**Kick-off: upright exercise bike ergometer for the home**

Our retail customers want an upright exercise bike ergometer for people who train in a flat, often daily and for up to an hour. It must load the rider by a known amount and show cadence, power and pulse taken at the hands. Plan for 20,000 a year.

**Rider**
- Riders weigh up to 150 kg. The saddle, or one pedal alone, carries 1,500 N without yielding or tipping the bike.
- Saddle height adjusts by at least 200 mm in steps of 30 mm or less, and reach by at least 50 mm.
- The handlebar adjusts in angle, holds that angle against 50 N m, and takes a 500 N pull from both hands.
- Worn pedals and saddles can be replaced with ordinary cycle parts.

**Training**
- Resistance up to 45 N m at the cranks at 60 rev/min, set from the display and steady as the machine warms.
- Even pedalling: at least 100 J of stored motion at 60 rev/min. That motion must never drive the rider's feet.
- Quiet enough for a room with a television.

**Home**
- Floor space 1,300 x 600 mm, with the handlebar at any angle.
- Mass 50 kg at most. One adult moves it alone.
- Stands firm on floors that are 5 mm out of level.
- Dry rooms, but sweat drips on it.
- No child's finger may reach moving or live parts.

**Electrical**
- 220 to 240 V, 60 W at most, through a detachable IEC 60320 C13 lead.
- Holds a tablet and charges it over USB-C at 1 A or more.

**Our works**
We make fitness equipment in steel tube, sheet and moulded plastic. Our saws mitre to 60 degrees at most. Final assembly is by hand with ordinary tools.

# The design

**What the brief asks of the structure**

With 175 mm cranks, 1,500 N on one pedal is 1,500 x 0.175 = 262 N m. That is almost six times the 45 N m of training load. Standing therefore sizes the cranks, axle and freewheel, and training sizes the belt and brake.

**1. Store the motion in a small, fast wheel**

A wheel on the crank axle turns at only 6.3 rad/s. To hold 100 J there, a rim of 200 mm radius would weigh about 127 kg. I gear the wheel up instead, with pulleys of 260 and 30 mm, a ratio of 8.7. A cast iron flywheel 250 mm across and 36 mm wide weighs about 8.7 kg and has 0.083 kg m² of inertia. At 54.5 rad/s it holds 123 J.

It sits 350 mm ahead of the crank. As far behind the crank it would reach 475 mm back, about 100 mm past the rear cross tube, and lengthen the bike.

**2. Brake without contact**

A friction pad would be cheap to drive, but it wears, and its grip changes as 280 W heats it. Permanent magnets on a motor-driven carriage need little power, but add a moving mechanism. A fixed electromagnet has no moving parts, and 60 W should be enough for it.

Ten 3.04 mm laminations make a 30 mm core inside the width of the rim, 0.6 mm away from it. The controller regulates coil current, not voltage, so the rising resistance of warm copper does not lower the load while 24 V can drive that current: 1.67 A through the cold 40 W coil, but about 1.17 A at 130 °C.

**3. Belt, tensioner and freewheel**

A chain needs oil and is noisy. A six-rib PJ belt needs neither oil nor a guide. At 45 N m it pulls 45 / 0.13 = 346 N. An open belt would wrap only 143 degrees of the small pulley. A sprung idler on the back of the slack run raises this to about 180 degrees and takes up stretch.

Sliding the whole brake would also tension the belt, but I want it fixed. Its two side plates bolt to channels on the base rail and under the top rail, and so tie the front post's stub to the base.

A one-way bearing in the flywheel lets the wheel run on when the feet stop. It is specified for 40 N m, which its maker must confirm, and sees 262 / 8.7 = 30 N m.

**4. A frame from stock tube**

- The base rail is 80 x 40 x 2 mm, laid flat. The seat tube is 60 x 30 x 2 mm and leans back 14 degrees. No mitre in the frame exceeds 21 degrees.
- With the saddle highest and rearmost, I put the load 60 mm behind its peg. That is 324 mm behind the crank, just ahead of the rear feet at 332 mm. The seat tube's foot then sees 1,500 x 0.324 = 486 N m, or 95 MPa, with the top rail's help ignored.
- The pedal's middle is 175 mm from the mid-plane. The rear feet stand at 189 mm and the front caps start at 188 mm, so a rider on one pedal stays inside the supports.

**5. A seat post that cannot slip or turn**

A round post with a friction clamp depends on how hard the rider tightens it. A 50 x 20 x 2 mm post cannot turn, and a 10 mm sprung pin carries the load: 1,455 N over 78.5 mm² is 19 MPa. Eleven holes at 25 mm give the height steps. For reach, a slotted tube slides in a channel and is clamped by one knob from below. The saddle clamps on a standard 22.2 mm peg.

**6. Cranks and axle**

- Each arm is 40 x 12 mm S355 bar. With the pedal at the bottom, its load acts 110 mm outboard of the arm's middle. That gives 194 MPa at the disc screw's hole.
- The axle is 42CrMo4. Where the crank's hub begins, its square taper is 14 mm across. There 1,500 x 0.119 = 179 N m makes 440 MPa in bending, as the square's corners are rounded off, and 262 N m makes 460 MPa in torsion, about 910 MPa combined. That is far too much for mild steel. It is also above the 750 MPa at which 42CrMo4 normally yields in this thickness, so the axle must be hardened to a yield of 1,000 MPa or more, after its flange is welded on.
- Pedal threads are 9/16 inch x 20, left-handed on the left.

**7. Close the drive with a turning disc**

Bare cranks sweeping past a housing would make a nip. Here a 420 mm disc turns with each crank and fills a 426 mm opening, leaving 3 mm all round. The vents beside the mains parts are 3.4 mm wide.

**8. Post and handlebar**

The post is an 80 x 40 x 1.6 mm flat oval tube, which leaves room for the display's cable. A 500 N pull at the bar's upper ends, up to 1,144 mm above the stub's foot, gives 102 MPa there. A hinged aluminium cap and a lever screw grip a knurled sleeve on the bar, and a cross pin limits its swing.

**Making, at 20,000 a year**

- *Frame, posts, handlebar:* sawn, drilled or bent S235 tube, MIG welded. The seat post is chromed and the rest powder coated, with threads masked.
- *Plates and brackets:* stamped sheet, each of one thickness. Holes that must line up across a channel are drilled after forming.
- *Axle, hubs, shafts, bearing seats:* turned, and ground or broached where they fit.
- *Flywheel:* sand cast with stock on rim and hub, then turned.
- *Housing, discs, console, pulley, pedals:* injection moulded with even walls and draft. The housing is flame-retardant ABS, as it encloses mains parts.
- *Bought:* 6203 and 6303 bearings, one-way bearing, belt, coil, power supply, inlet, switch, display, pull pin, saddle clamp and fasteners.

**Assembly**

1. Weld and coat the frame.
2. Press in the crank bearings, slide the axle through with its pulley, and fit wave washer and circlip.
3. Build the brake on the bench, bolt it in with eight M6 bolts, then fit belt and spring.
4. Fit power supply, controller, speed sensor and wires.
5. Fit the rubber collars, then close the housing round the inlet panel.
6. Draw the cranks onto their tapers and add the pedals.
7. Bolt on the front and rear cross tubes, then plug the housing's two screw holes.
8. Fit sleeve, seat post, slide and saddle.
9. Join the cable, then fit post, console and handlebar.

**Check against the brief**

- *1,500 N on the saddle:* to be tested. The tubes are at 95 MPa and the peg at 128 MPa, but the welds of peg to slide and post to channel pull on 3 mm walls. The stress there must be worked out, and the walls doubled if it nears yield. Tipping is met: at the saddle's rear edge 1,500 x 0.044 = 66 N m, against 392 x 0.332 = 130 N m from the bike's weight.
- *1,500 N on one pedal:* to be tested. The stance holds. The right crank bearing takes 1,500 x 215 / 69 = 4.7 kN, close to a 6203's static rating of about 4.75 kN before belt pull is added. At 262 N m the belt adds 262 / 0.13 x 85 / 69 = 2.5 kN, nearly at right angles, which makes about 5.1 kN. This bearing is therefore a 6303, rated about 6.55 kN. Its shell is 57 mm across at the right end only, clear of the seat tube, and the pulley's nuts sit 37 mm from the axle's middle to pass round it. The left bearing stays a 6203 and takes 1,500 x 204 / 69 = 4.4 kN. That one and the axle's tapers are the weak spots. Their fatigue life must be calculated before release.
- *Saddle travel:* met, 243 mm upright in 25 mm steps along the post, and 65 mm of reach.
- *Handlebar, 50 N m and 500 N:* missed. The tubes have margin, but the angle depends on friction. A full pull at the upper ends turns the bar with up to 214 N m, which ends on the 6 mm cross pin. Slipping that far could throw the rider back, so teeth on sleeve and cap must lock the angle against 214 N m, and the lever must let the cap lift clear of them. Still to be worked out are teeth that neither jump nor force the cap open under 214 / 0.015 = 14 kN at the sleeve, and room inside the covers for the cap to swing free of them.
- *Ordinary cycle parts:* met, with 9/16 inch pedal threads and a 22.2 mm saddle peg.
- *45 N m, steady when warm:* to be tested. The freewheel carries it. The belt's life on a 30 mm pulley is unproved, the brake's torque is an estimate and the rim's own heating also changes it. The 0.6 mm gap leaves little room for run-out. If 45 N m needs more than the hot coil's 1.17 A, the coil needs less resistance. How hot an hour's training makes the brake is still to be worked out.
- *100 J:* met, 123 J. *Feet never driven:* met by the freewheel.
- *Known load, cadence, power, pulse:* to be tested. Reed switch and hand contacts are in; the brake's torque must be calibrated against current and speed.
- *Noise:* to be tested.
- *Floor space:* met, about 1,195 x 514 mm with the bar fully forward and the saddle highest and rearmost.
- *Mass:* estimated at 40 to 44 kg, to be weighed. Two rollers, 5 mm clear of the floor, take the weight when the bike is tipped forward. Whether one adult manages this is to be tried.
- *Floor 5 mm out of level:* met, as the rear feet screw out 10 mm with full thread.
- *Sweat:* to be tested. Collars close the housing round both tubes.
- *Child's finger:* to be tested with a probe. The air slots under the housing face the floor, but the disc's edge turns about 50 mm from them, and a thin finger could reach it through a 9 mm slot. They are therefore 3.4 mm wide, like the vents, and the 32 on each side give as much air as 12 of 9 mm. Plugs close the 19 mm holes for the rear cross tube's screws, one on each side.
- *220 to 240 V, 60 W:* to be tested, with a C14 inlet for the lead. Coil 40 W, tablet 7.5 W and display 0.5 W make 48 W, or about 56 W from the mains if the supply is 85% efficient. The controller and 5 V converter add to this; the 50 W supply leaves them 2 W, or the coil must take less.
- *Tablet, USB-C at 1 A:* to be tested. The outlet is planned for 1.5 A. Two lugs hold the tablet. On a console 266 mm long it would hide the display and its keys, so the console is 356 mm long. The display sits above a tablet laid sideways, up to 180 mm high, and the keys below the lugs; the tablet itself stays low, clear of the handlebar's upper ends.

The model that follows does not yet have the toothed handlebar clamp. Please hold its release until that is in.

design.py (build123d, millimetres) builds the pieces and their assembly, and ends with product, the parts list, where each made piece names the folder of its shop programs. Its other words: bodies: what moves as one, the first standing still; joins: how the copies of a body hold; joints: a tree, each at 0 in the pose drawn; stops: copies that meet at the end of a range; couples: gears, screws, belts and cables; springs: their two ends; cables: drawn only; order: each copy with the way it comes from, and how far; show: about six seconds of the product at work; bends: pressed aside as the other moves; seat: steadied by a rider; carries: the load of its use; yearly: how many are made in a year; spec: the ratings, loads, sizes and flows of such a product. Part 1 of 4:

FILE: design.py
"""Upright exercise bike ergometer. x runs to the rear, -y to the rider's left; x = 0 at the crank axle."""
from functools import cache
from math import acos, cos, degrees, radians, sin, tan

from build123d import *


# Sheet gauges. Outlines are lists of corners (x, y, radius); shafts are lists of steps (diameter, from, to).
THIN, SHEET, PLATE, SLAB = 1.9, 3.04, 4.76, 6.35

# Stabilisers and base
OVAL = (80, 40, 1.6, 20)  # width, height, wall, corner radius
BASE_Z, FRONT_X, REAR_X = 35, -558, 332
FRONT_TUBE, REAR_TUBE, BOLT_Y, FOOT_Y, CAP_SCREW_Y = 490, 430, 95, 189, 215
FRONT_CAP_Y, FRONT_CAP, REAR_CAP_Y, REAR_CAP, CAP_WALL = 188, 68, 150, 88, 3
ROLLER_AT, ROLLER_D, ROLLER_W = (-60, -15), 30, 20
RAIL, RAIL_FROM, RAIL_TO = (40, 80, 2, 4), -525, 291
RAIL_TOP = BASE_Z + RAIL[0] / 2
FRONT_BRACKET, BRACKET_LIP, BRACKET_WRAP = 220, 40, 150
TONGUE, TONGUE_X = (75.4, 102, 32), (205, 265)  # width, legs, height
BOLT_BUSH, BOLT_NECK = 20, 10.5  # keeps the front bolts from crushing their tube

# Frame
AXLE_Z, SEAT_LEAN, SEAT_TUBE, SEAT_TUBE_L, PIN_AT = 285, 14, (60, 30, 2, 3), 553, 525
TOP_TUBE, STRUT, BRACE_X, BRACE_LEAN = (50, 30, 2, 3), (30, 30, 1.5, 3), -62, -21  # the top rail carries the front post
SHELL_D, SHELL_BORE, SHELL_ENDS = 50, 35, (46, 36)  # it reaches further to the left than to the right
SHELL_W = sum(SHELL_ENDS)
RIGHT_BEARING, RIGHT_SHELL_D = (46.98, 14), 57  # N7 seat and width of a 6303; only this end of the shell is clear of the seat tube
BEARING_SEAT, JOURNAL, TIGHT_JOURNAL, BEARING_W = 39.98, 16.98, 17.01, 12  # N7, g6 and m5 for 6203 bearings, of which only one ring is tight
WAVE = 0.9  # working height of a wave washer
CHEEK = [(-38, -36, 20), (58, -48, 6), (58, 48, 6), (-38, 36, 20)]
PIN_BOSS = (26, 14)
NUT_SEAT = {6: 8, 8: 10.5}

# Front post, handlebar and clamp
POST_X, POST_LEAN, POST_BEND, POST_BEND_TOP, POST_LEG = -482, 20, 1100, 975, 118
SPIGOT, SPIGOT_FROM, SPIGOT_TO, POST_SCREWS, POST_GAP = (76, 36, 2, 18), -50, 100, (20, 80), 3
NUT_BAR, NUT_BAR_FROM = (8, 16), 8  # it takes the two rear screws, in the round of the spigot
SPIGOT_X = (OVAL[0] - SPIGOT[0]) / 2 - OVAL[2]  # it lies against the rear wall of stub and post
BAR_X, BAR_Z, BAR_D, BAR_WALL, BAR_BEND = -418, 1062, 25.4, 2, 65
BAR_CORNERS = [(0, 243, 0), (-250, 153, 188), (-256, 124, 342)]
GRIP_D, GRIP_BORE, GRIP_Y, SENSOR_L, SENSOR_SCREW = 38, 24.6, 39, 204, 70
CONTACT_L, CONTACT_ARC, CONTACT_AT, CONTACT_T = 172, 48, 33, 0.46
CONTACT_R, SENSOR_SEAT = GRIP_D / 2 - 0.5, 14.5  # the contacts lie flush; screw heads sink to the seat
BAR_SLEEVE, STOP_ANGLE, STOP_PIN, BAR_RANGE = (25.6, 30, 52), 204, (6, 32, 18.5), (-53, 20)  # pin: diameter, length, reach
JAW = [(-66, -40, 6), (-5, -40, 3), (-5, 28.5, 8.5), (-66, 28.5, 6)]  # about the bar's axis
CAP = [(20, -36, 2), (20, -18, 8), (26, -10, 15), (26, 27.5, 26), (-22, 27.5, 8), (-22, 11.5, 7), (-12.5, 11.5, 2), (-7, 15.5, 3), (0, 14.5, 0), (6, 0, 0), (6, -36, 2)]
CAP_W, HINGE_AT, HINGE_PIN, CLAMP_NUT, CLAMP_NUT_X = 39, (-14, 19.5), (8, 50), (14, 22), -15
LEVER_Z, LEAD_Y, LEAD_Z = -26, 11, 54
PULSE_JACK, CONNECTOR = (8, 20), (8, 13, 24)  # 3.5 mm jack and JST SM pair on the leads
COVER_W, COVER_WALL, COVER_SCREW_Z, COVER_TIE = 37, 2.5, -76, (27, 40)
RIDER_COVER = [(-110, -150, 0), (-18, -150, 0), (-18, -62, 25), (26, -43, 15), (33, 0, 40), (22, 30, 18), (-13, 33, 6), (-15, 130, 0), (-110, 130, 0)]
FAR_COVER = [(10, -150, 0), (10, 130, 0), (-122, 130, 0), (-108, -150, 0)]
COVER_SEAM = [(-82, -150, 0), (-72, -70, 120), (-50, -36, 0), (-48, -17, 0), (0, -15, 0), (0, 15, 0), (-44, 17, 0), (-56, 46, 0), (-27, 48, 0), (-27, 130, 0)]

# Console
CONSOLE_AT, CONSOLE_TILT, CONSOLE_L, CONSOLE_W, CONSOLE_WALL = (-552, 0, 1199.7), 24.5, 356, 176, 2.5
CONSOLE_TOP, CONSOLE_RIM, CONSOLE_DEEP = 8, 17, 26
WINDOW_X, WINDOW, LUG_AT, USB_X = -117, (75, 134), (105, 44), 65  # a tablet 180 high fits between lugs and window
USB_MOUTH, USB_Z = (13, 7), -11.2  # round the grip of a USB-C plug, 12.35 x 6.5 at most
CASE_SCREWS, DISPLAY_SCREWS = (330, 150), (76, 146)
CONSOLE_BOARD, CONSOLE_BOARD_X, CONSOLE_BOARD_Z, CONSOLE_BOARD_SCREWS = (100, 169), 97, -8, (88, 116)
CONSOLE_PLUGS = {"controller": (-4, 20, 2.5), "display": (-42, -6, 2.5), "pulse": (-4, -20, 2)}  # first pin and pitch
KEYS = [(x, y) for x in (23, 41) for y in (-30, 0, 30)]  # touch keys on the board, below the lugs
PLATE_X, PLATE_SCREWS = 87, (80, 88)

# Seat
SLEEVE, SLEEVE_L, SLEEVE_GAP = (55.6, 25.6, 2.5), 230, 2  # the liner is moulded in halves, which need no long core
SLEEVE_RIM, SLEEVE_LUG = 2, (8, 1.7, 113)  # lug: diameter, height, depth in the tube
SEAT_POST, SEAT_POST_L, SEAT_OUT, SEAT_PITCH, SEAT_RANGE = (50, 20, 2, 2.5), 635, 788, 25, (-150, 100)
FOLDS, FOLD, BELLOWS_CUFF, BELLOWS_WALL = 22, 9, 14, 1
BELLOWS_L = FOLDS * FOLD + 2 * BELLOWS_CUFF
CHANNEL, CHANNEL_X, KNOB_X = (45, 40, 165), 24, 74
SLIDE, SLIDE_FROM, SLIDE_TO, SLIDE_RANGE = (38, 38, 3, 4), -22, 158, (-40, 25)
PEG_X, PEG_D, PEG_L = 24, 22.2, 44  # 22.2 mm saddle clamp standard
PEG_TUBE, PEG_BORE, PEG_STEP = 25, 17, 19  # the clamp sits on the step
SADDLE_Z, TILT_AT = 53, (24, 30)
SADDLE_PAN_H, SADDLE_RIB, RAIL_STRAP_X = 21, 14.5, (-34, 60)
SADDLE = [(-165, -25, 22), (-50, -50, 120), (20, -134, 58), (112, -100, 58), (112, 100, 58), (20, 134, 58), (-50, 50, 120), (-165, 25, 22)]
SADDLE_DOME = [(0, 1), (18, 0.98), (34, 0.91), (48, 0.76), (59, 0.53), (65, 0.28), (67, 0.08)]  # height, scale
SADDLE_SEAMS, WIRE_D, WIRE_X, WIRE_Y, WIRE_Z, WIRE_BEND = (0, 82), 7, (-55, 80), 22, -12, 11

# Cranks and pedals; widths count from the middle plane
CRANK, CRANK_ANGLE = 175, -33
SQUARE, TAPER, TAPER_FROM, TAPER_TO, RUN_OUT = 12.65, 2, 55, 75, 12.7  # JIS square taper for cranks; its flats run out in an arc
HUB_D, HUB_FROM, HUB_SEAT, HUB_TO, HUB_TIGHT, PULLER = 30, 56, 76.5, 87, 0.04, (22, 1, 9)  # M22 x 1 for a crank puller
ARM, ARM_Y, ARM_FROM, ARM_TO = (40, 12), 59, -25, 195
BOSS_D, BOSS_TO, PEDAL_THREAD = 22, 114, (14.29, 1.27)  # pedal thread 9/16 inch x 20, left-handed on the left
COLLAR, FLANGE_T, CLIP_Y = (22, SHELL_ENDS[1], 50), 4.6, SHELL_ENDS[0] + WAVE  # the collar centres the pulley
AXLE = [(10, -86, -77), (8, -77, -TAPER_TO), (JOURNAL, -TAPER_TO, -CLIP_Y - 1.1), (16.2, -CLIP_Y - 1.1, -CLIP_Y), (JOURNAL, -CLIP_Y, COLLAR[1]), COLLAR,
        (JOURNAL, COLLAR[2], TAPER_TO), (8, TAPER_TO, 77), (10, 77, 86)]
DISC_R, DISC_Y, DISC_H, DISC_SCREW_R, CRESCENT, CRESCENT_DEEP, CENTRE_R = 210, 88, 14, 142, (192, 157, 6), 4, (32, 35, 43)
PEDAL, PEDAL_TOP, PEDAL_FOOT, PEDAL_Y, KEEL, WEIGHT = (84, 96), 12, -16, 61, (27, 60, 43.3), (25, 54)
PEDAL_LID, PEDAL_CAP, PEDAL_RECESS, PEDAL_POCKETS = (30, 63, 2), (18.4, 3), 7, [(-39.5, 11), (36, 5)]
INNER_BUSH, OUTER_BUSH = (12, 14, 15, 20), (10, 12, 10, 18)  # bore, outside, length, flange
SPINDLE = [(PEDAL_THREAD[0], -13, -1.5), (13.5, -1.5, 0), (19, 0, 3), (11.97, 12, 88), (9.97, 88, 103.2), (9.6, 103.2, 104.3), (9.97, 104.3, 105.6)]
SPINDLE_HEX, SPINDLE_CONE = (15, 3, 12), 3
STRAP_T, STRAP_TOP, STRAP_BAND, STRAP_TAIL = 2.8, 118, 44, 30

BELT_Y, BELT_W, BELT_T, PULLEY_D, PULLEY_W, PULLEY_WEB, PINION_D = 45, 14, 1.7, 260, 16, 4, 30
RIBS, RIB_PITCH, RIB_ANGLE, RIB_ROOT, RIB_H, GROOVE_H = 6, 2.34, 40, 2.03, 1.8, 2.1  # ISO 9982 section PJ
PULLEY_SCREW_R, MAGNET_R, PULLEY_BORE = 37, 112, COLLAR[0] + 0.1
FLY_X, FLY_Z, FLY_R, FLY_W = -350, 200, 125, 36
BRAKE_GAP = 0.6  # set with a feeler, in the play of the core bolts
FLY_HUB = FLY_W / 2 - WAVE
FLY_DISH = [(29, FLY_HUB, 0), (31, 6.5, 5), (88, 6.5, 6), (90, FLY_W / 2, 0)]
FLY_SHAFT = [(JOURNAL, -34, -31.6), (16.2, -31.6, -30.5), (JOURNAL, -30.5, 30), (24, 30, 35), (34, 35, 37), (PINION_D, 37, 53), (34, 53, 55)]
KEY, KEY_AT = (5, 16, 3, 1.9), 9  # DIN 6885-3 key for the freewheel: width, length, height, depth in the shaft
BRAKE_CHANNEL, CHANNEL_HOLES, CHANNEL_HOLE_Z, UPPER_X, UPPER_Z = (50.2, 24, 120), (-48, 48), 12.5, -320, 345
BRAKE_Y = BRAKE_CHANNEL[0] / 2 + 0.1  # the plates clear the coated channels; the core spacers are picked to suit the stack
TOP_RAIL_Z = UPPER_Z + TOP_TUBE[0] / 2
SIDE_PLATE = [(-62, -141, 10), (160, -141, 20), (212, -14, 20), (94, 143, 10), (-34, 143, 10), (-62, 60, 40)]
AIR_HOLES = (54, [(-8, -80), (62, -84)])
CUP_D, CUP_BORE, CUP_FLANGE, CUP_SCREW_R, CUP_TO = 48, 34, 74, 32, 33
CORE_ANGLE, CORE_BACK, CORE_W, CORE_LEG, CORE_SLOT, CORE_BOLT, LAMINATIONS = -20, 196, 120, 42, (175, 18), (186, 45), 10
COIL_X, COIL_L, COIL_BUILD = 151, 44, 16.5
PIVOT, IDLER, SPRING_TAIL, SPRING_ANCHOR = (-15, 75), (72, 31), (-17, 110), (100, 110)
IDLER_ARM = [(-27, 120, 9), (-35, 64, 18), (22, 42, 60), (79, 12, 13), (92, 38, 13), (2, 90, 25), (-8, 120, 9)]
PIVOT_SPACER, PIVOT_BUSH, IDLER_HUB = (8.4, 11.97, 25), (12, 14, 9, 20), (20, 22.8)
IDLER_Y = BRAKE_Y + SHEET + 1.6
IDLER_PIN = [(12, 0.5, SHEET), (22, SHEET, 4.5), (TIGHT_JOURNAL, 4.5, 28.5), (16.2, 28.5, 29.6), (TIGHT_JOURNAL, 29.6, 32)]
BOARD_BRACKET, BOARD_X, BOARD_Z, BOARD, BOARD_SCREWS = (96, 130, 30), 158, 70, (80, 70), (68, 58)
SUPPLY_SCREWS, SUPPLY_TERMINALS, BRACKET_SCREWS, SENSOR_X, EARTH_X = (62, 74), [9.5 * k - 4.75 for k in range(5)], (-30, 30), 0, 230
PLUGS = {"supply": (-26, 29, 3.96), "coil": (-13, 29, 2.5), "sensor": (0, 29, 2), "console": (12, 29, 2.5)}  # first pin and pitch; no plug fits another's socket

# Housing
WALL, HOUSING_DRAFT, SHIELD_DRAFT = 3, 3, 7
SHIELD, SHIELD_Y = [(-441, 352, 20), (-292, 45, 425), (180, 45, 238), (299, 464, 20), (-84, 618, 680)], 80
NOSE, NOSE_Y = [(-380, 368, 18), (-557, 200, 255), (-500, 25, 18), (60, 25, 100), (165, 12, 100), (240, 12, 18), (208, 230, 18)], 67
BUMP, BUMP_Y = [(200, 345, 10), (200, 75, 10), (258, 75, 10), (277, 165, 150), (277, 256, 100), (243, 347, 10)], 56
HEEL, HEEL_Y = [(190, 108, 12), (190, 46, 12), (282, 46, 12), (278, 108, 35)], 47
GILLS, GILL_ANGLE = [(-352, 188), (-384, 115)], 155
BROW, SILL = [(-170, 430, 0), (150, 430, 0), (-5, 560, 190)], (-560, 150, 58, 17)  # sill: from, to, height, slope
VENTS = [(243, 237), (247, 172)]
AIR_SLOTS = range(-470, -30, 14)
WELLS, RAIL_WELLS = [(-392, 356), (-216, 448), (266, 444), (-443, 68)], [(-247, 42), (113, 42)]
PANEL_X, PANEL_Z, PANEL, PANEL_WINDOW, INLET_Y, SWITCH_Y = 277, 210, (94, 52), (84, 44), 18, -20
PLUG_AT, PLUG_WAY = (270.5, 12, 136), (cos(radians(12)), 0, -sin(radians(12)))
COLLAR_WALL, SEAT_COLLAR, POST_COLLAR = 3, (466, 478, (6, 6)), (-85, -73, (13, 13))  # from, to and mitres along the tube

UP, DOWN = (Align.CENTER, Align.CENTER, Align.MIN), (Align.CENTER, Align.CENTER, Align.MAX)
CUT, COMMON = Mode.SUBTRACT, Mode.INTERSECT


def left(x, y, z):
    return Location((x, -y, z), (90, 0, 0))


def right(x, y, z):
    return Location((x, y, z), (-90, 0, 0))


def both(x, y, z):
    return [left(x, y, z), right(x, y, z)]


def toward(point, way):
    return Location(Plane(point, z_dir=way))


def grid(a, b, x=0):
    return [(x + i * a / 2, j * b / 2) for i in (-1, 1) for j in (-1, 1)]


def ring(r, count, start=0):
    return [(r * cos(radians(start + 360 * k / count)), r * sin(radians(start + 360 * k / count))) for k in range(count)]


# Places of the sub-assemblies
SEAT = Location((0, 0, RAIL_TOP), (0, SEAT_LEAN, 0))
SEAT_HEAD = Pos((SEAT * Pos(0, 0, SEAT_OUT)).position)
PEG = SEAT_HEAD * Pos(PEG_X, 0, SHEET + SLIDE[0])
POST = Pos(POST_X + POST_BEND, 0, POST_BEND_TOP) * Rot(0, -POST_LEAN, 0) * Pos(-POST_BEND, 0, -POST_LEG)
POST_KNEE = Vector(0, 0, POST_LEG + POST_BEND * tan(radians(POST_LEAN / 2)))
POST_PATH = [Vector(0, 0, 0), POST_KNEE, POST_KNEE + Vector(0, 0, 390).rotate(Axis.Y, POST_LEAN)]
STUB_L = (POST.position.Z - UPPER_Z) / cos(radians(POST_LEAN))
TOP_RAIL_X = (TOP_RAIL_Z - RAIL_TOP) * tan(radians(SEAT_LEAN)) - SEAT_TUBE[0] / 2 / cos(radians(SEAT_LEAN))
TOP_RAIL = Location((TOP_RAIL_X, 0, TOP_RAIL_Z), (0, -90, 0))
TOP_RAIL_L = 343
COPE = TOP_RAIL.inverse() * POST * Pos(OVAL[3], 0, -STUB_L)
BRACE = Location((BRACE_X, 0, RAIL_TOP), (0, BRACE_LEAN, 0))
BRACE_L = (UPPER_Z - RAIL_TOP) / cos(radians(BRACE_LEAN))
BAR = Pos(BAR_X, 0, BAR_Z)
CONSOLE = Location(CONSOLE_AT, (0, CONSOLE_TILT, 0))
POST_TOP = CONSOLE * Pos(PLATE_X, 0, -CONSOLE_DEEP - SHEET)
STOP = Rot(0, 90 - STOP_ANGLE, 0)
CAP_BACK, CAP_FACE = CAP[0][0], CAP[-1][0]
CRANKS = [left(0, 0, AXLE_Z) * Rot(0, 0, CRANK_ANGLE) * Rot(0, turn, 0) for turn in (0, 180)]
DISC_SCREWS = ring(DISC_SCREW_R, 4)  # the first in the crank's arm, the others in its cross arm
PEDALS = [Location((crank * Pos(CRANK, 0, BOSS_TO + PEDAL_Y)).position, (0, 0, turn)) for crank, turn in zip(CRANKS, (180, 0))]
BRAKE = left(FLY_X, 0, FLY_Z)
BRAKE_BOLTS = [(x, RAIL_TOP + CHANNEL_HOLE_Z - FLY_Z) for x in CHANNEL_HOLES] + [(UPPER_X + x - FLY_X, UPPER_Z - CHANNEL_HOLE_Z - FLY_Z) for x in CHANNEL_HOLES]
CORE = BRAKE * Rot(0, 0, CORE_ANGLE)
CORE_BOLTS = [tuple(Vector(CORE_BOLT[0], s * CORE_BOLT[1]).rotate(Axis.Z, CORE_ANGLE))[:2] for s in (-1, 1)]
INLET_PANEL = Location(Plane((PANEL_X, 0, PANEL_Z), x_dir=(0, 1, 0), z_dir=(1, 0, 0)))
BAR_PATH = [Vector(x, -y, z) for x, y, z in BAR_CORNERS[::-1]] + [Vector(p) for p in BAR_CORNERS]


def bend_lead(a, b, c):
    """How far before the corner b the handlebar's bend begins."""
    return BAR_BEND * tan(radians((b - a).get_angle(c - b)) / 2)


def sensor_place(side):
    a, b, c, d = BAR_PATH[2:] if side > 0 else BAR_PATH[3::-1]
    way = (c - b).normalized()
    middle = (b + way * bend_lead(a, b, c) + c - way * bend_lead(b, c, d)) / 2
    return Location(Plane(middle, x_dir=way, z_dir=Vector(0, 0, 1) - way * way.Z))


def grip_points(side):
    """The centre lines of the lower and the upper grip, each three points."""
    _, b, c, d = BAR_PATH[2:] if side > 0 else BAR_PATH[3::-1]
    near, far = [(sensor_place(side) * Pos(s * (SENSOR_L / 2 + 0.5), 0, 0)).position for s in (-1, 1)]
    return (Vector(0, side * GRIP_Y, 0), b, near), (far, c, d)


def grip_place(a, b, c):
    return Location(Plane(b, x_dir=b - a, z_dir=(b - a).cross(c - b)))


SENSORS = [sensor_place(side) for side in (-1, 1)]


# Shapes that several pieces share
def outline(corners):
    with BuildSketch() as shape:
        Polygon(*[c[:2] for c in corners], align=None)
        for x, y, r in corners:
            if r:
                fillet(shape.vertices().sort_by_distance((x, y, 0))[0], r)
    return shape.sketch


def oblong(w, h, r=0):
    with BuildSketch() as shape:
        if 2 * r < min(w, h):
            RectangleRounded(w, h, r) if r else Rectangle(w, h)
        else:
            Circle(w / 2) if w == h else SlotOverall(w, h)
    return shape.sketch


def pad(shape, height, draft=1, edge=0, inset=0):
    """A drafted prism on z = 0 with a rounded far edge; inset gives the room inside a wall that thick."""
    with BuildPart() as prism:
        with BuildSketch():
            add(shape)
            if inset:
                offset(amount=-inset)
        extrude(amount=height - inset, taper=draft)
        if edge > inset:
            fillet(prism.edges().group_by(Axis.Z)[-1], edge - inset)
    return prism.part


def pin(d, start, end, draft=0.6):
    """A cone of diameter d at start that narrows toward end."""
    small = d - 2 * abs(end - start) * tan(radians(draft))
    return Solid.make_cone(d / 2, small / 2, abs(end - start), Plane((0, 0, start), z_dir=(0, 0, end - start)))


def turned(corners):
    with BuildPart() as body:
        with BuildSketch(Plane.XZ):
            add(outline([(*c, 0)[:3] for c in corners]))
        revolve(axis=Axis.Z)
    return body.part


def shaft(steps, ends=0.8):
    with BuildPart() as body:
        for d, start, end in steps:
            with Locations((0, 0, start)):
                Cylinder(d / 2, end - start, align=UP)
        rims = body.edges().filter_by(GeomType.CIRCLE).sort_by(Axis.Z)
        chamfer([rims[0], rims[-1]], ends)
    return body.part


def bush(bore, d, length):
    return turned([(bore / 2, 0), (d / 2, 0), (d / 2, length), (bore / 2, length)])


def hollow(w, h, wall, r):
    with BuildSketch() as section:
        add(oblong(w, h, r))
        add(oblong(w - 2 * wall, h - 2 * wall, r - wall), mode=CUT)
    return section.sketch

def tube(section, start, end, mitres=(0, 0)):
    with BuildPart() as body:
        with BuildSketch(Plane.XY.offset(start - 50)):
            add(hollow(*section))
        extrude(amount=end - start + 100)
        for z, mitre, keep in zip((start, end), mitres, (Keep.TOP, Keep.BOTTOM)):
            split(bisect_by=Plane(Location((0, 0, z), (0, -mitre, 0))), keep=keep)
    return body.part


def channel(width, height, length, t):
    """A U along x, its web on z = 0, bent at a radius of one thickness."""
    with BuildPart() as body:
        with BuildSketch(Plane.YZ):
            for inset, mode in ((0, Mode.ADD), (t, CUT)):
                y, r = width / 2 - inset, 2 * t - inset
                add(outline([(-y, inset, r), (y, inset, r), (y, height, 0), (-y, height, 0)]), mode=mode)
        extrude(amount=length / 2, both=True)
        fillet(body.edges().filter_by(Axis.Y).group_by(Axis.Z)[-1], t)
    return body.part


def flat(shape, t, holes=()):
    """A blank with round holes, given as (diameter, places)."""
    with BuildPart() as blank:
        with BuildSketch():
            add(shape)
            for d, places in holes:
                with Locations(*places):
                    Circle(d / 2, mode=CUT)
        extrude(amount=t)
    return blank.part

def drilled(body, holes):
    """Holes are (diameter, place, depth), each along the -z of its place."""
    with BuildPart() as piece:
        add(body)
        for d, place, depth, *_ in holes:
            with Locations(place * Pos(0, 0, 1)):
                Cylinder(d / 2, depth + 1, align=DOWN, mode=CUT)
    return piece.part


def swept(points, radius, d, bore=0):
    with BuildPart() as body:
        with BuildLine() as path:
            FilletPolyline(*points, radius=radius)
        with BuildSketch(Plane(points[0], z_dir=Vector(points[1]) - Vector(points[0]))):
            Circle(d / 2)
            if bore:
                Circle(bore / 2, mode=CUT)
        sweep(path=path.wire())
    return body.part


# Holes drilled in jigs
def on_x(x, y, z):
    return toward((x, y, z), (x, 0, 0))


RAIL_HOLES = [(d, place, 5) for d, x, z in [(9, x, BASE_Z) for x in TONGUE_X] + [(3.4, *p) for p in RAIL_WELLS] for place in both(z - BASE_Z, RAIL[1] / 2, -x)]
RAIL_HOLES += [(3.4, on_x(RAIL[0] / 2, 18, -BOARD_X - x), 5) for x in BRACKET_SCREWS]
RAIL_COPE = (46, left(0, RAIL[1] / 2, -FRONT_X - OVAL[3]), RAIL[1] + 2)
TOP_RAIL_HOLES = [(3.4, on_x(TOP_TUBE[0] / 2, 0, TOP_RAIL_X - SENSOR_X), 4), (OVAL[1], COPE * Pos(0, 0, 60), 85)]
SEAT_TUBE_HOLES = [(17, left(0, SEAT_TUBE[1] / 2, PIN_AT), 8)] + [(SLEEVE_LUG[0] + 0.4, place, 5) for place in both(0, SEAT_TUBE[1] / 2, SEAT_TUBE_L - SLEEVE_LUG[2])]
SEAT_POST_HOLES = [(10.2, left(0, SEAT_POST[1] / 2, PIN_AT - SEAT_OUT - z), 6) for z in range(SEAT_RANGE[0], SEAT_RANGE[1] + 1, SEAT_PITCH)]
STUB_HOLES = [(16, left(0, OVAL[1] / 2, -120), 5)]  # for the console's lead
SPIGOT_SEATS = [place for z in POST_SCREWS for place in both(-SPIGOT_X, SPIGOT[1] / 2, z)]
SPIGOT_HOLES = [(NUT_SEAT[8], place, 5) for place in SPIGOT_SEATS] + [(9, on_x(SPIGOT[0] / 2, 0, z), 5) for z in POST_SCREWS]
NUT_BAR_HOLES = [(8, on_x(NUT_BAR[0] / 2, 0, z), NUT_BAR[0] + 3, 1.25) for z in POST_SCREWS]
POST_SEATS = [place for z in POST_SCREWS for place in (*both(0, OVAL[1] / 2, z), on_x(OVAL[0] / 2, 0, z))]
COVER_SEATS = [Pos(POST_X, 0, 0) * on_x(s * OVAL[0] / 2, 0, BAR_Z + COVER_SCREW_Z) for s in (1, -1)]
POST_HOLES = [(9, place, 6) for place in POST_SEATS] + [(3.4, POST.inverse() * place, 5) for place in COVER_SEATS]
POST_HOLES += [(d, POST.inverse() * place, 5) for d, place in zip((8, 12), both(POST_X, OVAL[1] / 2, BAR_Z + LEAD_Z))]
FRONT_TUBE_HOLES = [(BOLT_BUSH, left(0, OVAL[1] / 2, s * BOLT_Y), OVAL[1] + 2) for s in (-1, 1)] + [(3.4, left(0, OVAL[1] / 2, s * CAP_SCREW_Y), 5) for s in (-1, 1)]
REAR_TUBE_HOLES = [(NUT_SEAT[8], left(0, OVAL[1] / 2, s * FOOT_Y), 6) for s in (-1, 1)]
TONGUE_HOLES = [(NUT_SEAT[8], place, 6) for x in TONGUE_X for place in both(0, TONGUE[0] / 2, REAR_X - OVAL[0] / 2 - x)]
BRAKE_CHANNEL_HOLES = [(NUT_SEAT[6], place, 6) for x in CHANNEL_HOLES for place in both(x, BRAKE_CHANNEL[0] / 2, CHANNEL_HOLE_Z)]
CUP_HOLES = [(5, Pos(*p, CUP_TO), 8, 0.8) for p in ring(CUP_SCREW_R, 3)]
ARM_HOLES = [(d, Pos(x, 0, ARM[1] / 2), ARM[1] + 2) for d, x in ((HUB_D, 0), (BOSS_D, CRANK), (4.5, DISC_SCREW_R))]
LEAD_HOLES = [(6, place * Pos(0, 0, BAR_D / 2), 5) for place in (*SENSORS, STOP * Pos(0, LEAD_Y, 0))]
STOP_HOLE = (STOP_PIN[0], STOP * Pos(0, 0, BAR_SLEEVE[1] / 2), BAR_SLEEVE[1] + 3)
BAR_HOLES = [*LEAD_HOLES, STOP_HOLE] + [(3.4, place * Pos(s * SENSOR_SCREW, 0, BAR_D / 2), BAR_D + 2) for place in SENSORS for s in (-1, 1)]
BAR_SLEEVE_HOLES = [(d, left(0, 0, 0).inverse() * place, depth) for d, place, depth in (STOP_HOLE, (10, STOP * Pos(0, LEAD_Y, BAR_SLEEVE[1] / 2), 8))]
CAP_HOLES = [(HINGE_PIN[0], Pos(*HINGE_AT, CAP_W / 2), CAP_W + 3), (10, on_x(CAP_BACK, LEVER_Z, 0), CAP_BACK - CAP_FACE + 4)]
JAW_HOLES = [(HINGE_PIN[0] + 0.3, Pos(*HINGE_AT, PLATE), PLATE + 4)]
CLAMP_NUT_HOLES = [(8, on_x(CLAMP_NUT[0] / 2, 0, 0), CLAMP_NUT[0] + 3, 1.25)]
FRONT_CAP_HOLES = [(4.5, left(0, 24, CAP_SCREW_Y - FRONT_CAP_Y), 6)]
REAR_CAP_HOLES = [(9, left(0, 24, FOOT_Y - REAR_CAP_Y), 7)]
SOCKETS = [(x, s * WIRE_Y) for x in WIRE_X for s in (-1, 1)]
SOCKET_HOLES = [(WIRE_D + 0.1, Location((*p, 2), (180, 0, 0)), SADDLE_PAN_H - 5.5) for p in SOCKETS]
PLUG_HOLES = [(10, left(0, 0, 0).inverse() * toward(PLUG_AT, PLUG_WAY), 6)]


# Frame
def make_base_rail():
    return drilled(tube(RAIL, -RAIL_TO, -RAIL_FROM), [*RAIL_HOLES, RAIL_COPE])


def make_seat_tube():
    return drilled(tube(SEAT_TUBE, 0, SEAT_TUBE_L, (SEAT_LEAN, 0)), SEAT_TUBE_HOLES)


def make_top_rail():
    return drilled(tube(TOP_TUBE, 0, TOP_RAIL_L, (-SEAT_LEAN, POST_LEAN)), TOP_RAIL_HOLES)


def make_brace():
    return tube(STRUT, 0, BRACE_L, (BRACE_LEAN, BRACE_LEAN))


def make_post_stub():
    return drilled(tube(OVAL, -STUB_L, -POST_GAP, (-POST_LEAN, 0)), STUB_HOLES)


def make_spigot():
    return drilled(tube(SPIGOT, SPIGOT_FROM, SPIGOT_TO), SPIGOT_HOLES)


def make_nut_bar():
    with BuildPart() as bar, Locations((0, 0, NUT_BAR_FROM)):
        Box(*NUT_BAR, SPIGOT_TO - NUT_BAR_FROM, align=UP)
    return drilled(bar.part, NUT_BAR_HOLES)


def make_front_bracket():
    r = OVAL[3]
    with BuildPart() as bracket:
        with BuildSketch(Plane.XZ):
            with BuildLine():
                wrap = CenterArc((0, 0), r + SHEET / 2, 90 - BRACKET_WRAP, BRACKET_WRAP)
                Line(wrap @ 1, (-BRACKET_LIP, r + SHEET / 2))
            trace(line_width=SHEET)
        extrude(amount=FRONT_BRACKET / 2, both=True)
        fillet(bracket.edges().filter_by(Axis.Z).group_by(Axis.X)[0], 8)
        with Locations((-r, -BOLT_Y, r), (-r, BOLT_Y, r)):
            Cylinder(5.5, 3 * SHEET, mode=CUT)
    return bracket.part


def make_bearing_shell():
    w, seat, bore = SHELL_W / 2, BEARING_SEAT / 2, SHELL_BORE / 2
    large, deep, r = RIGHT_BEARING[0] / 2, RIGHT_BEARING[1] - w, RIGHT_SHELL_D / 2
    step = SHELL_ENDS[1] - SEAT_TUBE[1] / 2 - PLATE - w  # the larger end butts on the right cheek
    left_end = [(bore, w - BEARING_W), (seat, w - BEARING_W), (seat, w - 0.5), (seat + 0.5, w), (SHELL_D / 2, w)]
    right_end = [(SHELL_D / 2, step), (r, step), (r, -w), (large + 0.5, -w), (large, 0.5 - w), (large, deep), (bore, deep)]
    return turned(left_end + right_end)


def make_shell_cheek():
    return flat(outline(CHEEK), PLATE, [(SHELL_D + 0.2, [(0, 0)])])


def make_brake_channel():
    return drilled(channel(*BRAKE_CHANNEL, SHEET), [(14, Pos(0, 0, SHEET), 5), *BRAKE_CHANNEL_HOLES])


def make_pin_boss():
    return bush(16, *PIN_BOSS)


def make_board_bracket():
    w, h, foot = BOARD_BRACKET
    with BuildPart() as bracket:
        with BuildSketch(Plane.YZ):
            add(outline([(0, 0, 2 * THIN), (foot, 0, 0), (foot, THIN, 0), (THIN, THIN, THIN), (THIN, h, 0), (0, h, 0)]))
        extrude(amount=w / 2, both=True)
        fillet(bracket.edges().filter_by(Axis.Y).group_by(Axis.Z)[-1] + bracket.edges().filter_by(Axis.Z).group_by(Axis.Y)[-1], 4)
        for d, sizes in ((3.4, SUPPLY_SCREWS), (4.2, BOARD_SCREWS)):
            with Locations(*[left(x, 0, BOARD_Z + z) for x, z in grid(*sizes)]):
                Cylinder(d / 2, 3 * THIN, mode=CUT)
        with Locations(*[(x, 18, 0) for x in BRACKET_SCREWS]):
            Cylinder(2.25, 3 * THIN, mode=CUT)
    return bracket.part


# Stabilisers
def make_front_tube():
    return drilled(tube(OVAL, -FRONT_TUBE / 2, FRONT_TUBE / 2), FRONT_TUBE_HOLES)


def make_bolt_bush():
    with BuildPart() as sleeve:
        Cylinder(BOLT_BUSH / 2, OVAL[1])
        Box(BOLT_NECK, BOLT_NECK, OVAL[1], mode=CUT)  # for the carriage bolt's neck
    return sleeve.part


def make_rear_tube():
    return drilled(tube(OVAL, -REAR_TUBE / 2, REAR_TUBE / 2), REAR_TUBE_HOLES)


def make_tongue():
    return drilled(channel(*TONGUE, SHEET), TONGUE_HOLES)


def cap_shell(length, edge, inset=0):
    size = 2 * CAP_WALL + 1.4
    return pad(oblong(OVAL[0] + size, OVAL[1] + size, 40), length, 0.5, edge, inset)


def cap_form(length, edge):
    with BuildPart() as cap:
        add(cap_shell(length, edge))
        with GridLocations(6, 0, 7, 1), Locations((0, OVAL[1] / 2 + 4, 0)):  # tread ribs
            add(pad(oblong(3, 4), length - edge - 2, 0.5))
    return cap.part


@cache
def front_cap_form():
    with BuildPart() as cap:
        add(cap_form(FRONT_CAP, 8))
        add(pad(oblong(OVAL[0] + 10, OVAL[1] + 10, 40), 14))
        with Locations((0, 0, FRONT_CAP)):
            add(pad(oblong(62, 24, 12), 1, 20))
            with Locations((0, 0, 1)):
                add(pin(9, 0, -1.5, 10), mode=CUT)
        with Locations(*[(x, -BASE_Z + 7, 0) for x in (-21, -9, 9, 21)]):  # skid ribs
            add(pad(oblong(3.4, 14), FRONT_CAP - 10, 0.5))
        with BuildSketch():
            with Locations(ROLLER_AT):
                Circle(10)
            with Locations((-30, -2)):
                Circle(15)
            make_hull()
        extrude(amount=4)
        with Locations(ROLLER_AT):
            add(pin(10, 4, 4.5 + ROLLER_W, 0.5))
            add(pin(3.6, 4.5 + ROLLER_W, 2.5, 0.5), mode=CUT)
    return cap.part


@cache
def front_cap_moulding():
    with BuildPart() as cap:
        add(front_cap_form())
        add(cap_shell(FRONT_CAP, 8, CAP_WALL), mode=CUT)
    return cap.part


def make_left_cap():
    return drilled(front_cap_moulding(), FRONT_CAP_HOLES)


def make_right_cap():
    return make_left_cap().mirror(Plane.YZ)


def rear_cap_moulding():
    with BuildPart() as cap:
        add(cap_form(REAR_CAP, 21))
        add(cap_shell(REAR_CAP, 21, CAP_WALL), mode=CUT)
    return cap.part


def make_rear_cap():
    return drilled(rear_cap_moulding(), REAR_CAP_HOLES)


def make_roller():
    r, w = ROLLER_D / 2, ROLLER_W / 2
    half = [(5.2, 0), (5.3, w), (7.6, w), (7.9, 1.5), (r - 3, 1.5), (r - 2.7, w), (r - 0.2, w, 1), (r, 0)]
    return turned(half + [(p[0], -p[1], *p[2:]) for p in half[-2:0:-1]])


# Cranks
def make_axle():
    with BuildPart() as axle:
        add(shaft(AXLE))
        add(turned([(0, COLLAR[2]), (COLLAR[0] / 2, COLLAR[2]), (JOURNAL / 2, TAPER_FROM), (0, TAPER_FROM)]))
        for end in (0, 180):
            for turn in range(0, 360, 90):
                with BuildSketch(Plane(Rot(end, 0, turn) * Location((SQUARE / 2, 0, TAPER_TO), (0, -TAPER, 0)) * Rot(90, 0, 0))), Locations((RUN_OUT / 2, 0)):
                    SlotCenterToCenter(2 * (TAPER_TO - TAPER_FROM), RUN_OUT, rotation=90)
                extrude(amount=COLLAR[0], both=True, mode=CUT)
    return axle.part


def make_axle_flange():
    return flat(oblong(96, 96, 48), FLANGE_T, [(COLLAR[0] + 0.2, [(0, 0)]), (6.4, ring(PULLEY_SCREW_R, 4, 45))])


def make_pulley():
    r, w, web, bore, hub = PULLEY_D / 2, PULLEY_W / 2, PULLEY_WEB / 2, PULLEY_BORE / 2, COLLAR[2] - BELT_Y
    with BuildPart() as pulley:
        rim = [(r - 5, web), (r - 4.7, w), (r, w), (r, -w), (r - 4.7, -w), (r - 5, -web)]
        add(turned([(15, -web), (14.5, web), (bore, web), (bore, hub), (17, hub), (19, web), *rim]))  # the hub arches over the flange's weld
        with BuildSketch(Plane((r, 0, 0), x_dir=(0, 0, 1), z_dir=(0, 1, 0))):
            add(ribs(GROOVE_H))
        revolve(axis=Axis.Z, mode=CUT)
        for radius in (50, 86):
            add(turned([(radius - 1.3, 0), (radius + 1.3, 0), (radius + 1, w - 1), (radius - 1, w - 1)]))
        with PolarLocations(88, 20):
            add(pad(oblong(76, 2.6), w - 2))
        with Locations((MAGNET_R, 0, 0)):
            add(pin(20, 0, -w))
            with Locations((0, 0, -w)):
                Cylinder(7.5, 5, align=UP, mode=CUT)
        with Locations(*ring(PULLEY_SCREW_R, 4, 45)):
            Hole(3.2)
    return pulley.part


def make_crank_arm():
    with BuildPart() as arm:
        with Locations(((ARM_FROM + ARM_TO) / 2, 0)):
            Box(ARM_TO - ARM_FROM, *ARM)
    return drilled(arm.part, ARM_HOLES)


def make_cross_arm():
    end = DISC_SCREW_R + 12
    blade = outline([(-10, -end, 6), (10, -end, 6), (21, 0, 60), (10, end, 6), (-10, end, 6), (-18, 18, 12), (-end, 10, 6), (-end, -10, 6), (-18, -18, 12)])
    return flat(blade, SHEET, [(HUB_D + 0.2, [(0, 0)]), (4.5, DISC_SCREWS[1:])])


def hub_square(y):
    """The width of the hub's taper, before the nut has drawn it on."""
    return SQUARE - HUB_TIGHT + 2 * (TAPER_TO - y) * tan(radians(TAPER))


def make_crank_hub():
    d, pitch, deep = PULLER
    with BuildPart() as hub:
        Cylinder(HUB_D / 2, HUB_TO - HUB_FROM, align=UP)
        with BuildSketch():
            Rectangle(hub_square(HUB_FROM), hub_square(HUB_FROM))
        extrude(amount=HUB_SEAT - HUB_FROM + 1, taper=TAPER, mode=CUT)
        with Locations((0, 0, HUB_TO - HUB_FROM)):
            Cylinder((d - pitch) / 2, HUB_TO - HUB_SEAT, align=DOWN, mode=CUT)
            Cylinder(d / 2, deep, align=DOWN, mode=CUT)
    return hub.part


def make_pedal_boss():
    with BuildPart() as boss:
        add(shaft([(BOSS_D, ARM_Y - BOSS_TO, 0)], 0.5))
        Cylinder(PEDAL_THREAD[0] / 2, 16, align=DOWN, mode=CUT)
        Cylinder(6.5, 22, align=DOWN, mode=CUT)
    return boss.part


@cache
def disc_form(inset=0):
    outer, inner, gap = CRESCENT
    tip = ring(outer, 1, gap)[0]
    with BuildSketch() as crescent:
        with BuildLine():
            ThreePointArc(tip, (0, outer), (-tip[0], tip[1]))
            ThreePointArc(tip, (0, inner), (-tip[0], tip[1]))
        make_face()
        fillet(crescent.vertices(), 0.6)
        if inset:
            offset(amount=inset)
    with BuildPart() as disc:
        add(pad(oblong(2 * DISC_R, 2 * DISC_R, DISC_R), DISC_H, 3, 7, inset))
        with Locations((0, 0, DISC_H - CRESCENT_DEEP - inset)), PolarLocations(0, 2):
            add(pad(crescent.sketch, CRESCENT_DEEP + 1, -2), mode=CUT)
        if not inset:
            with Locations((0, 0, DISC_H)):
                add(turned([(0, 0), (CENTRE_R[2], 0), (CENTRE_R[2] - 0.5, 1.5), (CENTRE_R[1] + 0.5, 1.5), (CENTRE_R[1], 0.2), (0, 0.2)]))
    return disc.part


def make_disc():
    under = DISC_H - WALL
    with BuildPart() as disc:
        add(disc_form())
        add(disc_form(WALL), mode=CUT)
        with Locations(Location((0, 0, under), (180, 0, 0))), PolarLocations(97, 8, 22.5):
            add(pad(oblong(110, 1.8), 8))
        for k, place in enumerate(DISC_SCREWS):
            seat = ARM_Y + ARM[1] + (k > 0) * SHEET - DISC_Y + DISC_H
            with Locations(place):
                add(pin(8.6, under, seat))
                add(pin(3.4, seat, under, 0.3), mode=CUT)
        add(pin(2 * CENTRE_R[0], under, DISC_H + 1, 0.5), mode=CUT)
        with Locations((CRANK, 0)):
            Hole(BOSS_D / 2 + 0.5)
    return disc.part


def make_centre_cap():
    r = CENTRE_R[0]
    return turned([(0, 2.5), (CENTRE_R[1] - 0.3, 2.2, 1), (CENTRE_R[1] - 0.3, 0), (r + 0.1, 0), (r + 0.1, -3.4), (r + 0.6, -3.9), (r - 1, -7), (r - 2.5, -7), (r - 2.7, 0), (0, 0)])


# Pedals
def make_spindle():
    (inner, _, step), (outer, *_) = SPINDLE[3:5]
    with BuildPart() as spindle:
        with BuildSketch(Plane.XY.offset(SPINDLE_HEX[1])):
            RegularPolygon(SPINDLE_HEX[0] / 2, 6, major_radius=False)
        extrude(amount=SPINDLE_HEX[2] - SPINDLE_HEX[1])
        add(shaft(sorted([*SPINDLE, (12, *SPINDLE_HEX[1:])], key=lambda step: step[1]), 0.5))
        with Locations((0, 0, step)):
            Cone(inner / 2, outer / 2, SPINDLE_CONE, align=UP)
    return spindle.part


def trough(width, length, depth, top):
    with BuildPart() as keel:
        with BuildSketch(Plane.XY.offset(top)):
            Rectangle(width, length)
        extrude(amount=-depth, taper=1)
        fillet(keel.edges().filter_by(Axis.Y).group_by(Axis.Z)[0], width / 2 - depth * tan(radians(1)) - 0.1)
    return keel.part

def pedal_well():
    """The room for spindle and weight, with a ledge for the lid, and the pockets that core out the bushes' bosses."""
    with BuildPart() as well:
        for (y, length), (_, d, *_) in zip(PEDAL_POCKETS, (INNER_BUSH, OUTER_BUSH)):
            with Locations(Location((0, y, PEDAL_TOP), (180, 0, 0))):
                add(pad(oblong(17, length), PEDAL_TOP / 2))
            with Locations(right(0, y, 0)):
                Cylinder(d / 2 + 2.8, length, mode=CUT)
        add(trough(*KEEL, PEDAL_TOP))
        with Locations((0, 0, PEDAL_TOP)):
            Box(*PEDAL_LID, align=DOWN)
    return well.part

def pedal_bores(past=0):
    """The seats of the inner and the outer bush; the outer one lies behind a recess for clip and cap."""
    start, end, floor = KEEL[1] / 2 - 2, PEDAL[1] / 2 + past, PEDAL[1] / 2 - PEDAL_RECESS
    inner = turned([(0, start), (INNER_BUSH[1] / 2, start), (INNER_BUSH[1] / 2, end), (0, end)])
    outer = turned([(0, start), (OUTER_BUSH[1] / 2, start), (OUTER_BUSH[1] / 2, floor), (PEDAL_CAP[0] / 2, floor), (PEDAL_CAP[0] / 2, end), (0, end)])
    return left(0, 0, 0) * inner, right(0, 0, 0) * outer


def pedal_shell(inset=0):
    return Pos(0, 0, PEDAL_FOOT) * pad(oblong(*PEDAL, 22), PEDAL_TOP - PEDAL_FOOT, 1, 3, inset)


def pedal_form():
    with BuildPart() as pedal:
        add(pedal_shell())
        with Locations((-27, 0, PEDAL_TOP), (27, 0, PEDAL_TOP)), GridLocations(10, 11, 2, 7):  # tread studs
            add(pin(5, -0.5, 2.5, 15))
        with BuildSketch(Plane.XY.offset(PEDAL_FOOT)):  # hooks for the strap
            Rectangle(10, PEDAL[1] + 2 * STRAP_T + 2)
            with GridLocations(0, PEDAL[1] + 2 * STRAP_T + 2.6, 1, 2):
                Rectangle(13, 2.4)
        extrude(amount=3)
        add(pedal_well(), mode=CUT)
    return pedal.part


def make_pedal():
    w, length, depth = KEEL
    with BuildPart() as pedal:
        add(pedal_form())
        add(pedal_shell(WALL), mode=CUT)
        with Locations((-38, 0, PEDAL_FOOT), (38, 0, PEDAL_FOOT)):
            add(pad(oblong(44, 120), 7, 30), mode=CUT)
        add(trough(w + 2 * WALL, length + 2 * WALL, depth + WALL - 1, PEDAL_TOP - 1))
        add(trough(22.6, PEDAL[1] - 3, PEDAL_TOP + 10, PEDAL_TOP - 1))
        add(pedal_well(), mode=CUT)
        with Locations((0, 0, PEDAL_TOP - depth - 1)), GridLocations(0, WEIGHT[1] + 4.2, 1, 2):  # ribs that locate the weight
            add(pad(oblong(2.4, 4), 20, 0.6))
        add(pedal_bores(), mode=CUT)
    return pedal.part


def make_pedal_lid():
    w, length, t = PEDAL_LID
    with BuildPart() as lid:
        Box(w - 0.2, length - 0.2, t, align=UP)
        with Locations((0, 0, t)), GridLocations(10, 11, 2, 5):  # tread studs
            add(pin(5, -0.5, 2.5, 15))
    return lid.part


def make_pedal_weight():
    return turned([(0, -WEIGHT[1] / 2), (WEIGHT[0] / 2, -WEIGHT[1] / 2), (WEIGHT[0] / 2, WEIGHT[1] / 2), (0, WEIGHT[1] / 2)])


def strap_arch(t, width, foot=PEDAL_FOOT - 10):
    y = PEDAL[1] / 2
    with BuildPart() as arch:
        with BuildSketch(Plane.YZ):
            add(outline([(-y, -40, 0), (y, -40, 0), (y, 45, 100), (22, STRAP_TOP, 26), (-22, STRAP_TOP, 26), (-y, 45, 100)]))
            if t:
                offset(amount=t)
        extrude(amount=width / 2, both=True)
        split(bisect_by=Plane.XY.offset(foot))
    return arch.part


def make_strap():
    band, tail, foot = STRAP_BAND / 2, STRAP_TAIL / 2, PEDAL_FOOT - 10
    with BuildPart() as strap:
        add(strap_arch(STRAP_T, STRAP_BAND))
        with BuildSketch(Plane.XZ):
            half = [(tail, foot, 5), (tail, 30, 4), (band, 36, 4), (band, 140, 0)]
            add(outline(half + [(-x, z, r) for x, z, r in half[::-1]]))
        extrude(amount=60, both=True, mode=COMMON)
        with Locations(*[(x, 0, 40) for x in (-12, 0, 12)]):  # grooves along the band
            Box(5, 120, 100, align=UP, mode=CUT)
        add(strap_arch(STRAP_T - 1, STRAP_BAND - 8, 39))
        add(strap_arch(0, 2 * STRAP_BAND, -30), mode=CUT)
        with BuildSketch(Plane.XZ), Locations((0, PEDAL_FOOT + 1.5), (0, 20)):
            Rectangle(10.4, 3.4)
        extrude(amount=60, both=True, mode=CUT)
        with Locations(left(0, 0, 0)):
            Cylinder(INNER_BUSH[3] / 2 + 0.3, 60, align=UP, mode=CUT)
        with BuildSketch(Plane.XZ), Locations((0, -3), (0, 8.5)):
            Rectangle(10.4, 3.4)
        extrude(amount=-60, mode=CUT)
    return strap.part


# Brake and belt
def make_side_plate():
    with BuildSketch() as shape:
        add(outline(SIDE_PLATE))
        with Locations(Rot(0, 0, CORE_ANGLE) * Pos(COIL_X, 0)):  # this window holds the coil on its core
            RectangleRounded(COIL_L + 0.6, CORE_LEG + 2 * COIL_BUILD + 1, 3, mode=CUT)
    return flat(shape.sketch, SHEET, [(CUP_D + 0.1, [(0, 0)]), (5.5, ring(CUP_SCREW_R, 3)), (6.6, CORE_BOLTS), (6.4, BRAKE_BOLTS), (8.2, [PIVOT]), AIR_HOLES])


def make_bearing_cup():
    z, plate, seat, bore = FLY_W / 2, BRAKE_Y + SHEET, BEARING_SEAT / 2, CUP_BORE / 2
    outside = [(CUP_D / 2, z), (CUP_D / 2, plate), (CUP_FLANGE / 2, plate), (CUP_FLANGE / 2, CUP_TO)]
    inside = [(bore, CUP_TO), (bore, z + BEARING_W), (seat, z + BEARING_W), (seat, z + 0.5), (seat + 0.5, z)]
    return drilled(turned(outside + inside), CUP_HOLES)


def make_flywheel():
    z = FLY_W / 2
    half = [(BEARING_SEAT / 2, FLY_HUB, 0), *FLY_DISH, (FLY_R - 1, z, 0), (FLY_R, z - 1, 0)]
    return turned(half + [(x, -y, r) for x, y, r in half[::-1]])


def make_key():
    w, length, height, depth = KEY
    return Location((JOURNAL / 2 - depth, 0, KEY_AT), (0, 90, 0)) * flat(oblong(length, w, w), height)


def ribs(height):
    tip = RIB_ROOT / 2 - height * tan(radians(RIB_ANGLE / 2))
    with BuildSketch() as row, GridLocations(RIB_PITCH, 0, RIBS, 1):
        Polygon((-RIB_ROOT / 2, 0), (-tip, -height), (tip, -height), (RIB_ROOT / 2, 0), align=None)
    return row.sketch


def make_flywheel_shaft():
    with BuildPart() as spindle:
        add(shaft(FLY_SHAFT, 0.5))
        with BuildSketch(Plane((PINION_D / 2, 0, BELT_Y), x_dir=(0, 0, 1), z_dir=(0, 1, 0))):
            add(ribs(GROOVE_H))
        revolve(axis=Axis.Z, mode=CUT)
        add(make_key(), mode=CUT)
    return spindle.part


def make_lamination():
    with BuildSketch() as core:
        Rectangle(CORE_BACK, CORE_W, align=(Align.MIN, Align.CENTER))
        Circle(FLY_R + BRAKE_GAP, mode=CUT)
        with GridLocations(0, CORE_LEG + CORE_SLOT[1], 1, 2):
            Rectangle(*CORE_SLOT, align=(Align.MIN, Align.CENTER), mode=CUT)
        fillet(core.vertices(), 1.6)
    return flat(core.sketch, SHEET, [(6.2, [(CORE_BOLT[0], -CORE_BOLT[1]), CORE_BOLT])])


def make_idler_arm():
    return flat(outline(IDLER_ARM), SHEET, [(IDLER_HUB[0] + 0.2, [PIVOT]), (12.1, [IDLER])])


def make_idler_hub():
    return bush(PIVOT_BUSH[1], *IDLER_HUB)


def make_idler_pin():
    return shaft(IDLER_PIN, 0.5)


def make_belt():
    wheels = [(Vector(0, 0), PINION_D / 2), (Vector(-FLY_X, AXLE_Z - FLY_Z), PULLEY_D / 2), (Vector(IDLER), -20 - BELT_T)]
    with BuildPart() as belt:
        with BuildLine() as path:
            runs = []
            for (a, ra), (b, rb) in zip(wheels, wheels[1:] + wheels[:1]):
                out = (b - a).normalized().rotate(Axis.Z, -degrees(acos((ra - rb) / (b - a).length)))
                runs.append(Line(a + out * ra, b + out * rb))
            for run, following in zip(runs, runs[1:] + runs[:1]):
                TangentArc(run @ 1, following @ 0, tangent=run % 1)
        with BuildSketch(Plane(runs[0] @ 0, x_dir=(0, 0, 1), z_dir=runs[0] % 0)):
            Rectangle(BELT_W, BELT_T, align=(Align.CENTER, Align.MIN))
            add(ribs(RIB_H))
        sweep(path=path.wire())
    return belt.part


BELT_SPRING = (2.8, 18, SPRING_ANCHOR[0] - SPRING_TAIL[0] - 6)  # wire, outside, fitted length
CLAMP_SPRING = (1.2, 13, CAP_FACE - CLAMP_NUT_X - CLAMP_NUT[0] / 2)


def make_spring(wire, d, length):
    return bush(d - 2 * wire, d, length)


# Housing, drawn as the left half: x to the rear, y up, z outward
@cache
def housing_body(inset):
    with BuildPart() as body:
        add(pad(outline(NOSE), NOSE_Y, HOUSING_DRAFT, 12, inset))
        for x, y in GILLS:
            with Locations(Location((x, y, NOSE_Y + 20), (0, 0, GILL_ANGLE))):
                Cylinder(20 + inset, 400, rotation=(0, 93.6, 0), mode=CUT)
        with BuildSketch(Plane(Location((0, SILL[2], NOSE_Y - inset), (SILL[3], 0, 0)))):  # bevel along the bottom
            Polygon((SILL[0], 10), (SILL[0], -60), (SILL[1] + 20 + inset, -60), (SILL[1] + inset, 10), align=None)
        extrude(amount=25, taper=-30, mode=CUT)
        add(pad(outline(SHIELD), SHIELD_Y, SHIELD_DRAFT, 8, inset))
        add(pad(outline(BROW), SHIELD_Y - 0.5, 1.5, 12, inset))  # it swells the top edge over the disc
        add(pad(outline(BUMP), BUMP_Y, 1.5, 7, inset))
        add(pad(outline(HEEL), HEEL_Y, HOUSING_DRAFT, 6, inset))
    return body.part


def wells(side):
    """Each screw well's place, and the height of its floor's underside."""
    return [(p, 0 if side == "left" else 11) for p in WELLS] + [(p, RAIL[1] / 2) for p in RAIL_WELLS]


@cache
def housing_form(side):
    with BuildPart() as seams:
        with BuildSketch():
            SlotArc(Edge.make_three_point_arc((-200, 227), (-286, 153), (-394, 20)), 2)
            with Locations((240, 375)):
                Rectangle(110, 1.2)
        extrude(amount=SHIELD_Y + 1, taper=-0.6)
        add(housing_body(1), mode=CUT)
    with BuildPart() as form:
        add(housing_body(0))
        add(seams.part, mode=CUT)
        with Locations((0, AXLE_Z, SHIELD_Y)):  # bead round the disc
            add(turned([(0, -1.5), (DISC_R + 9, -1.5), (DISC_R + 7, 2), (0, 2)]))
        for place, floor in wells(side):
            with Locations(place):
                add(pin(9.6, floor + WALL, SHIELD_Y + 1, -0.6), mode=CUT)
    return form.part
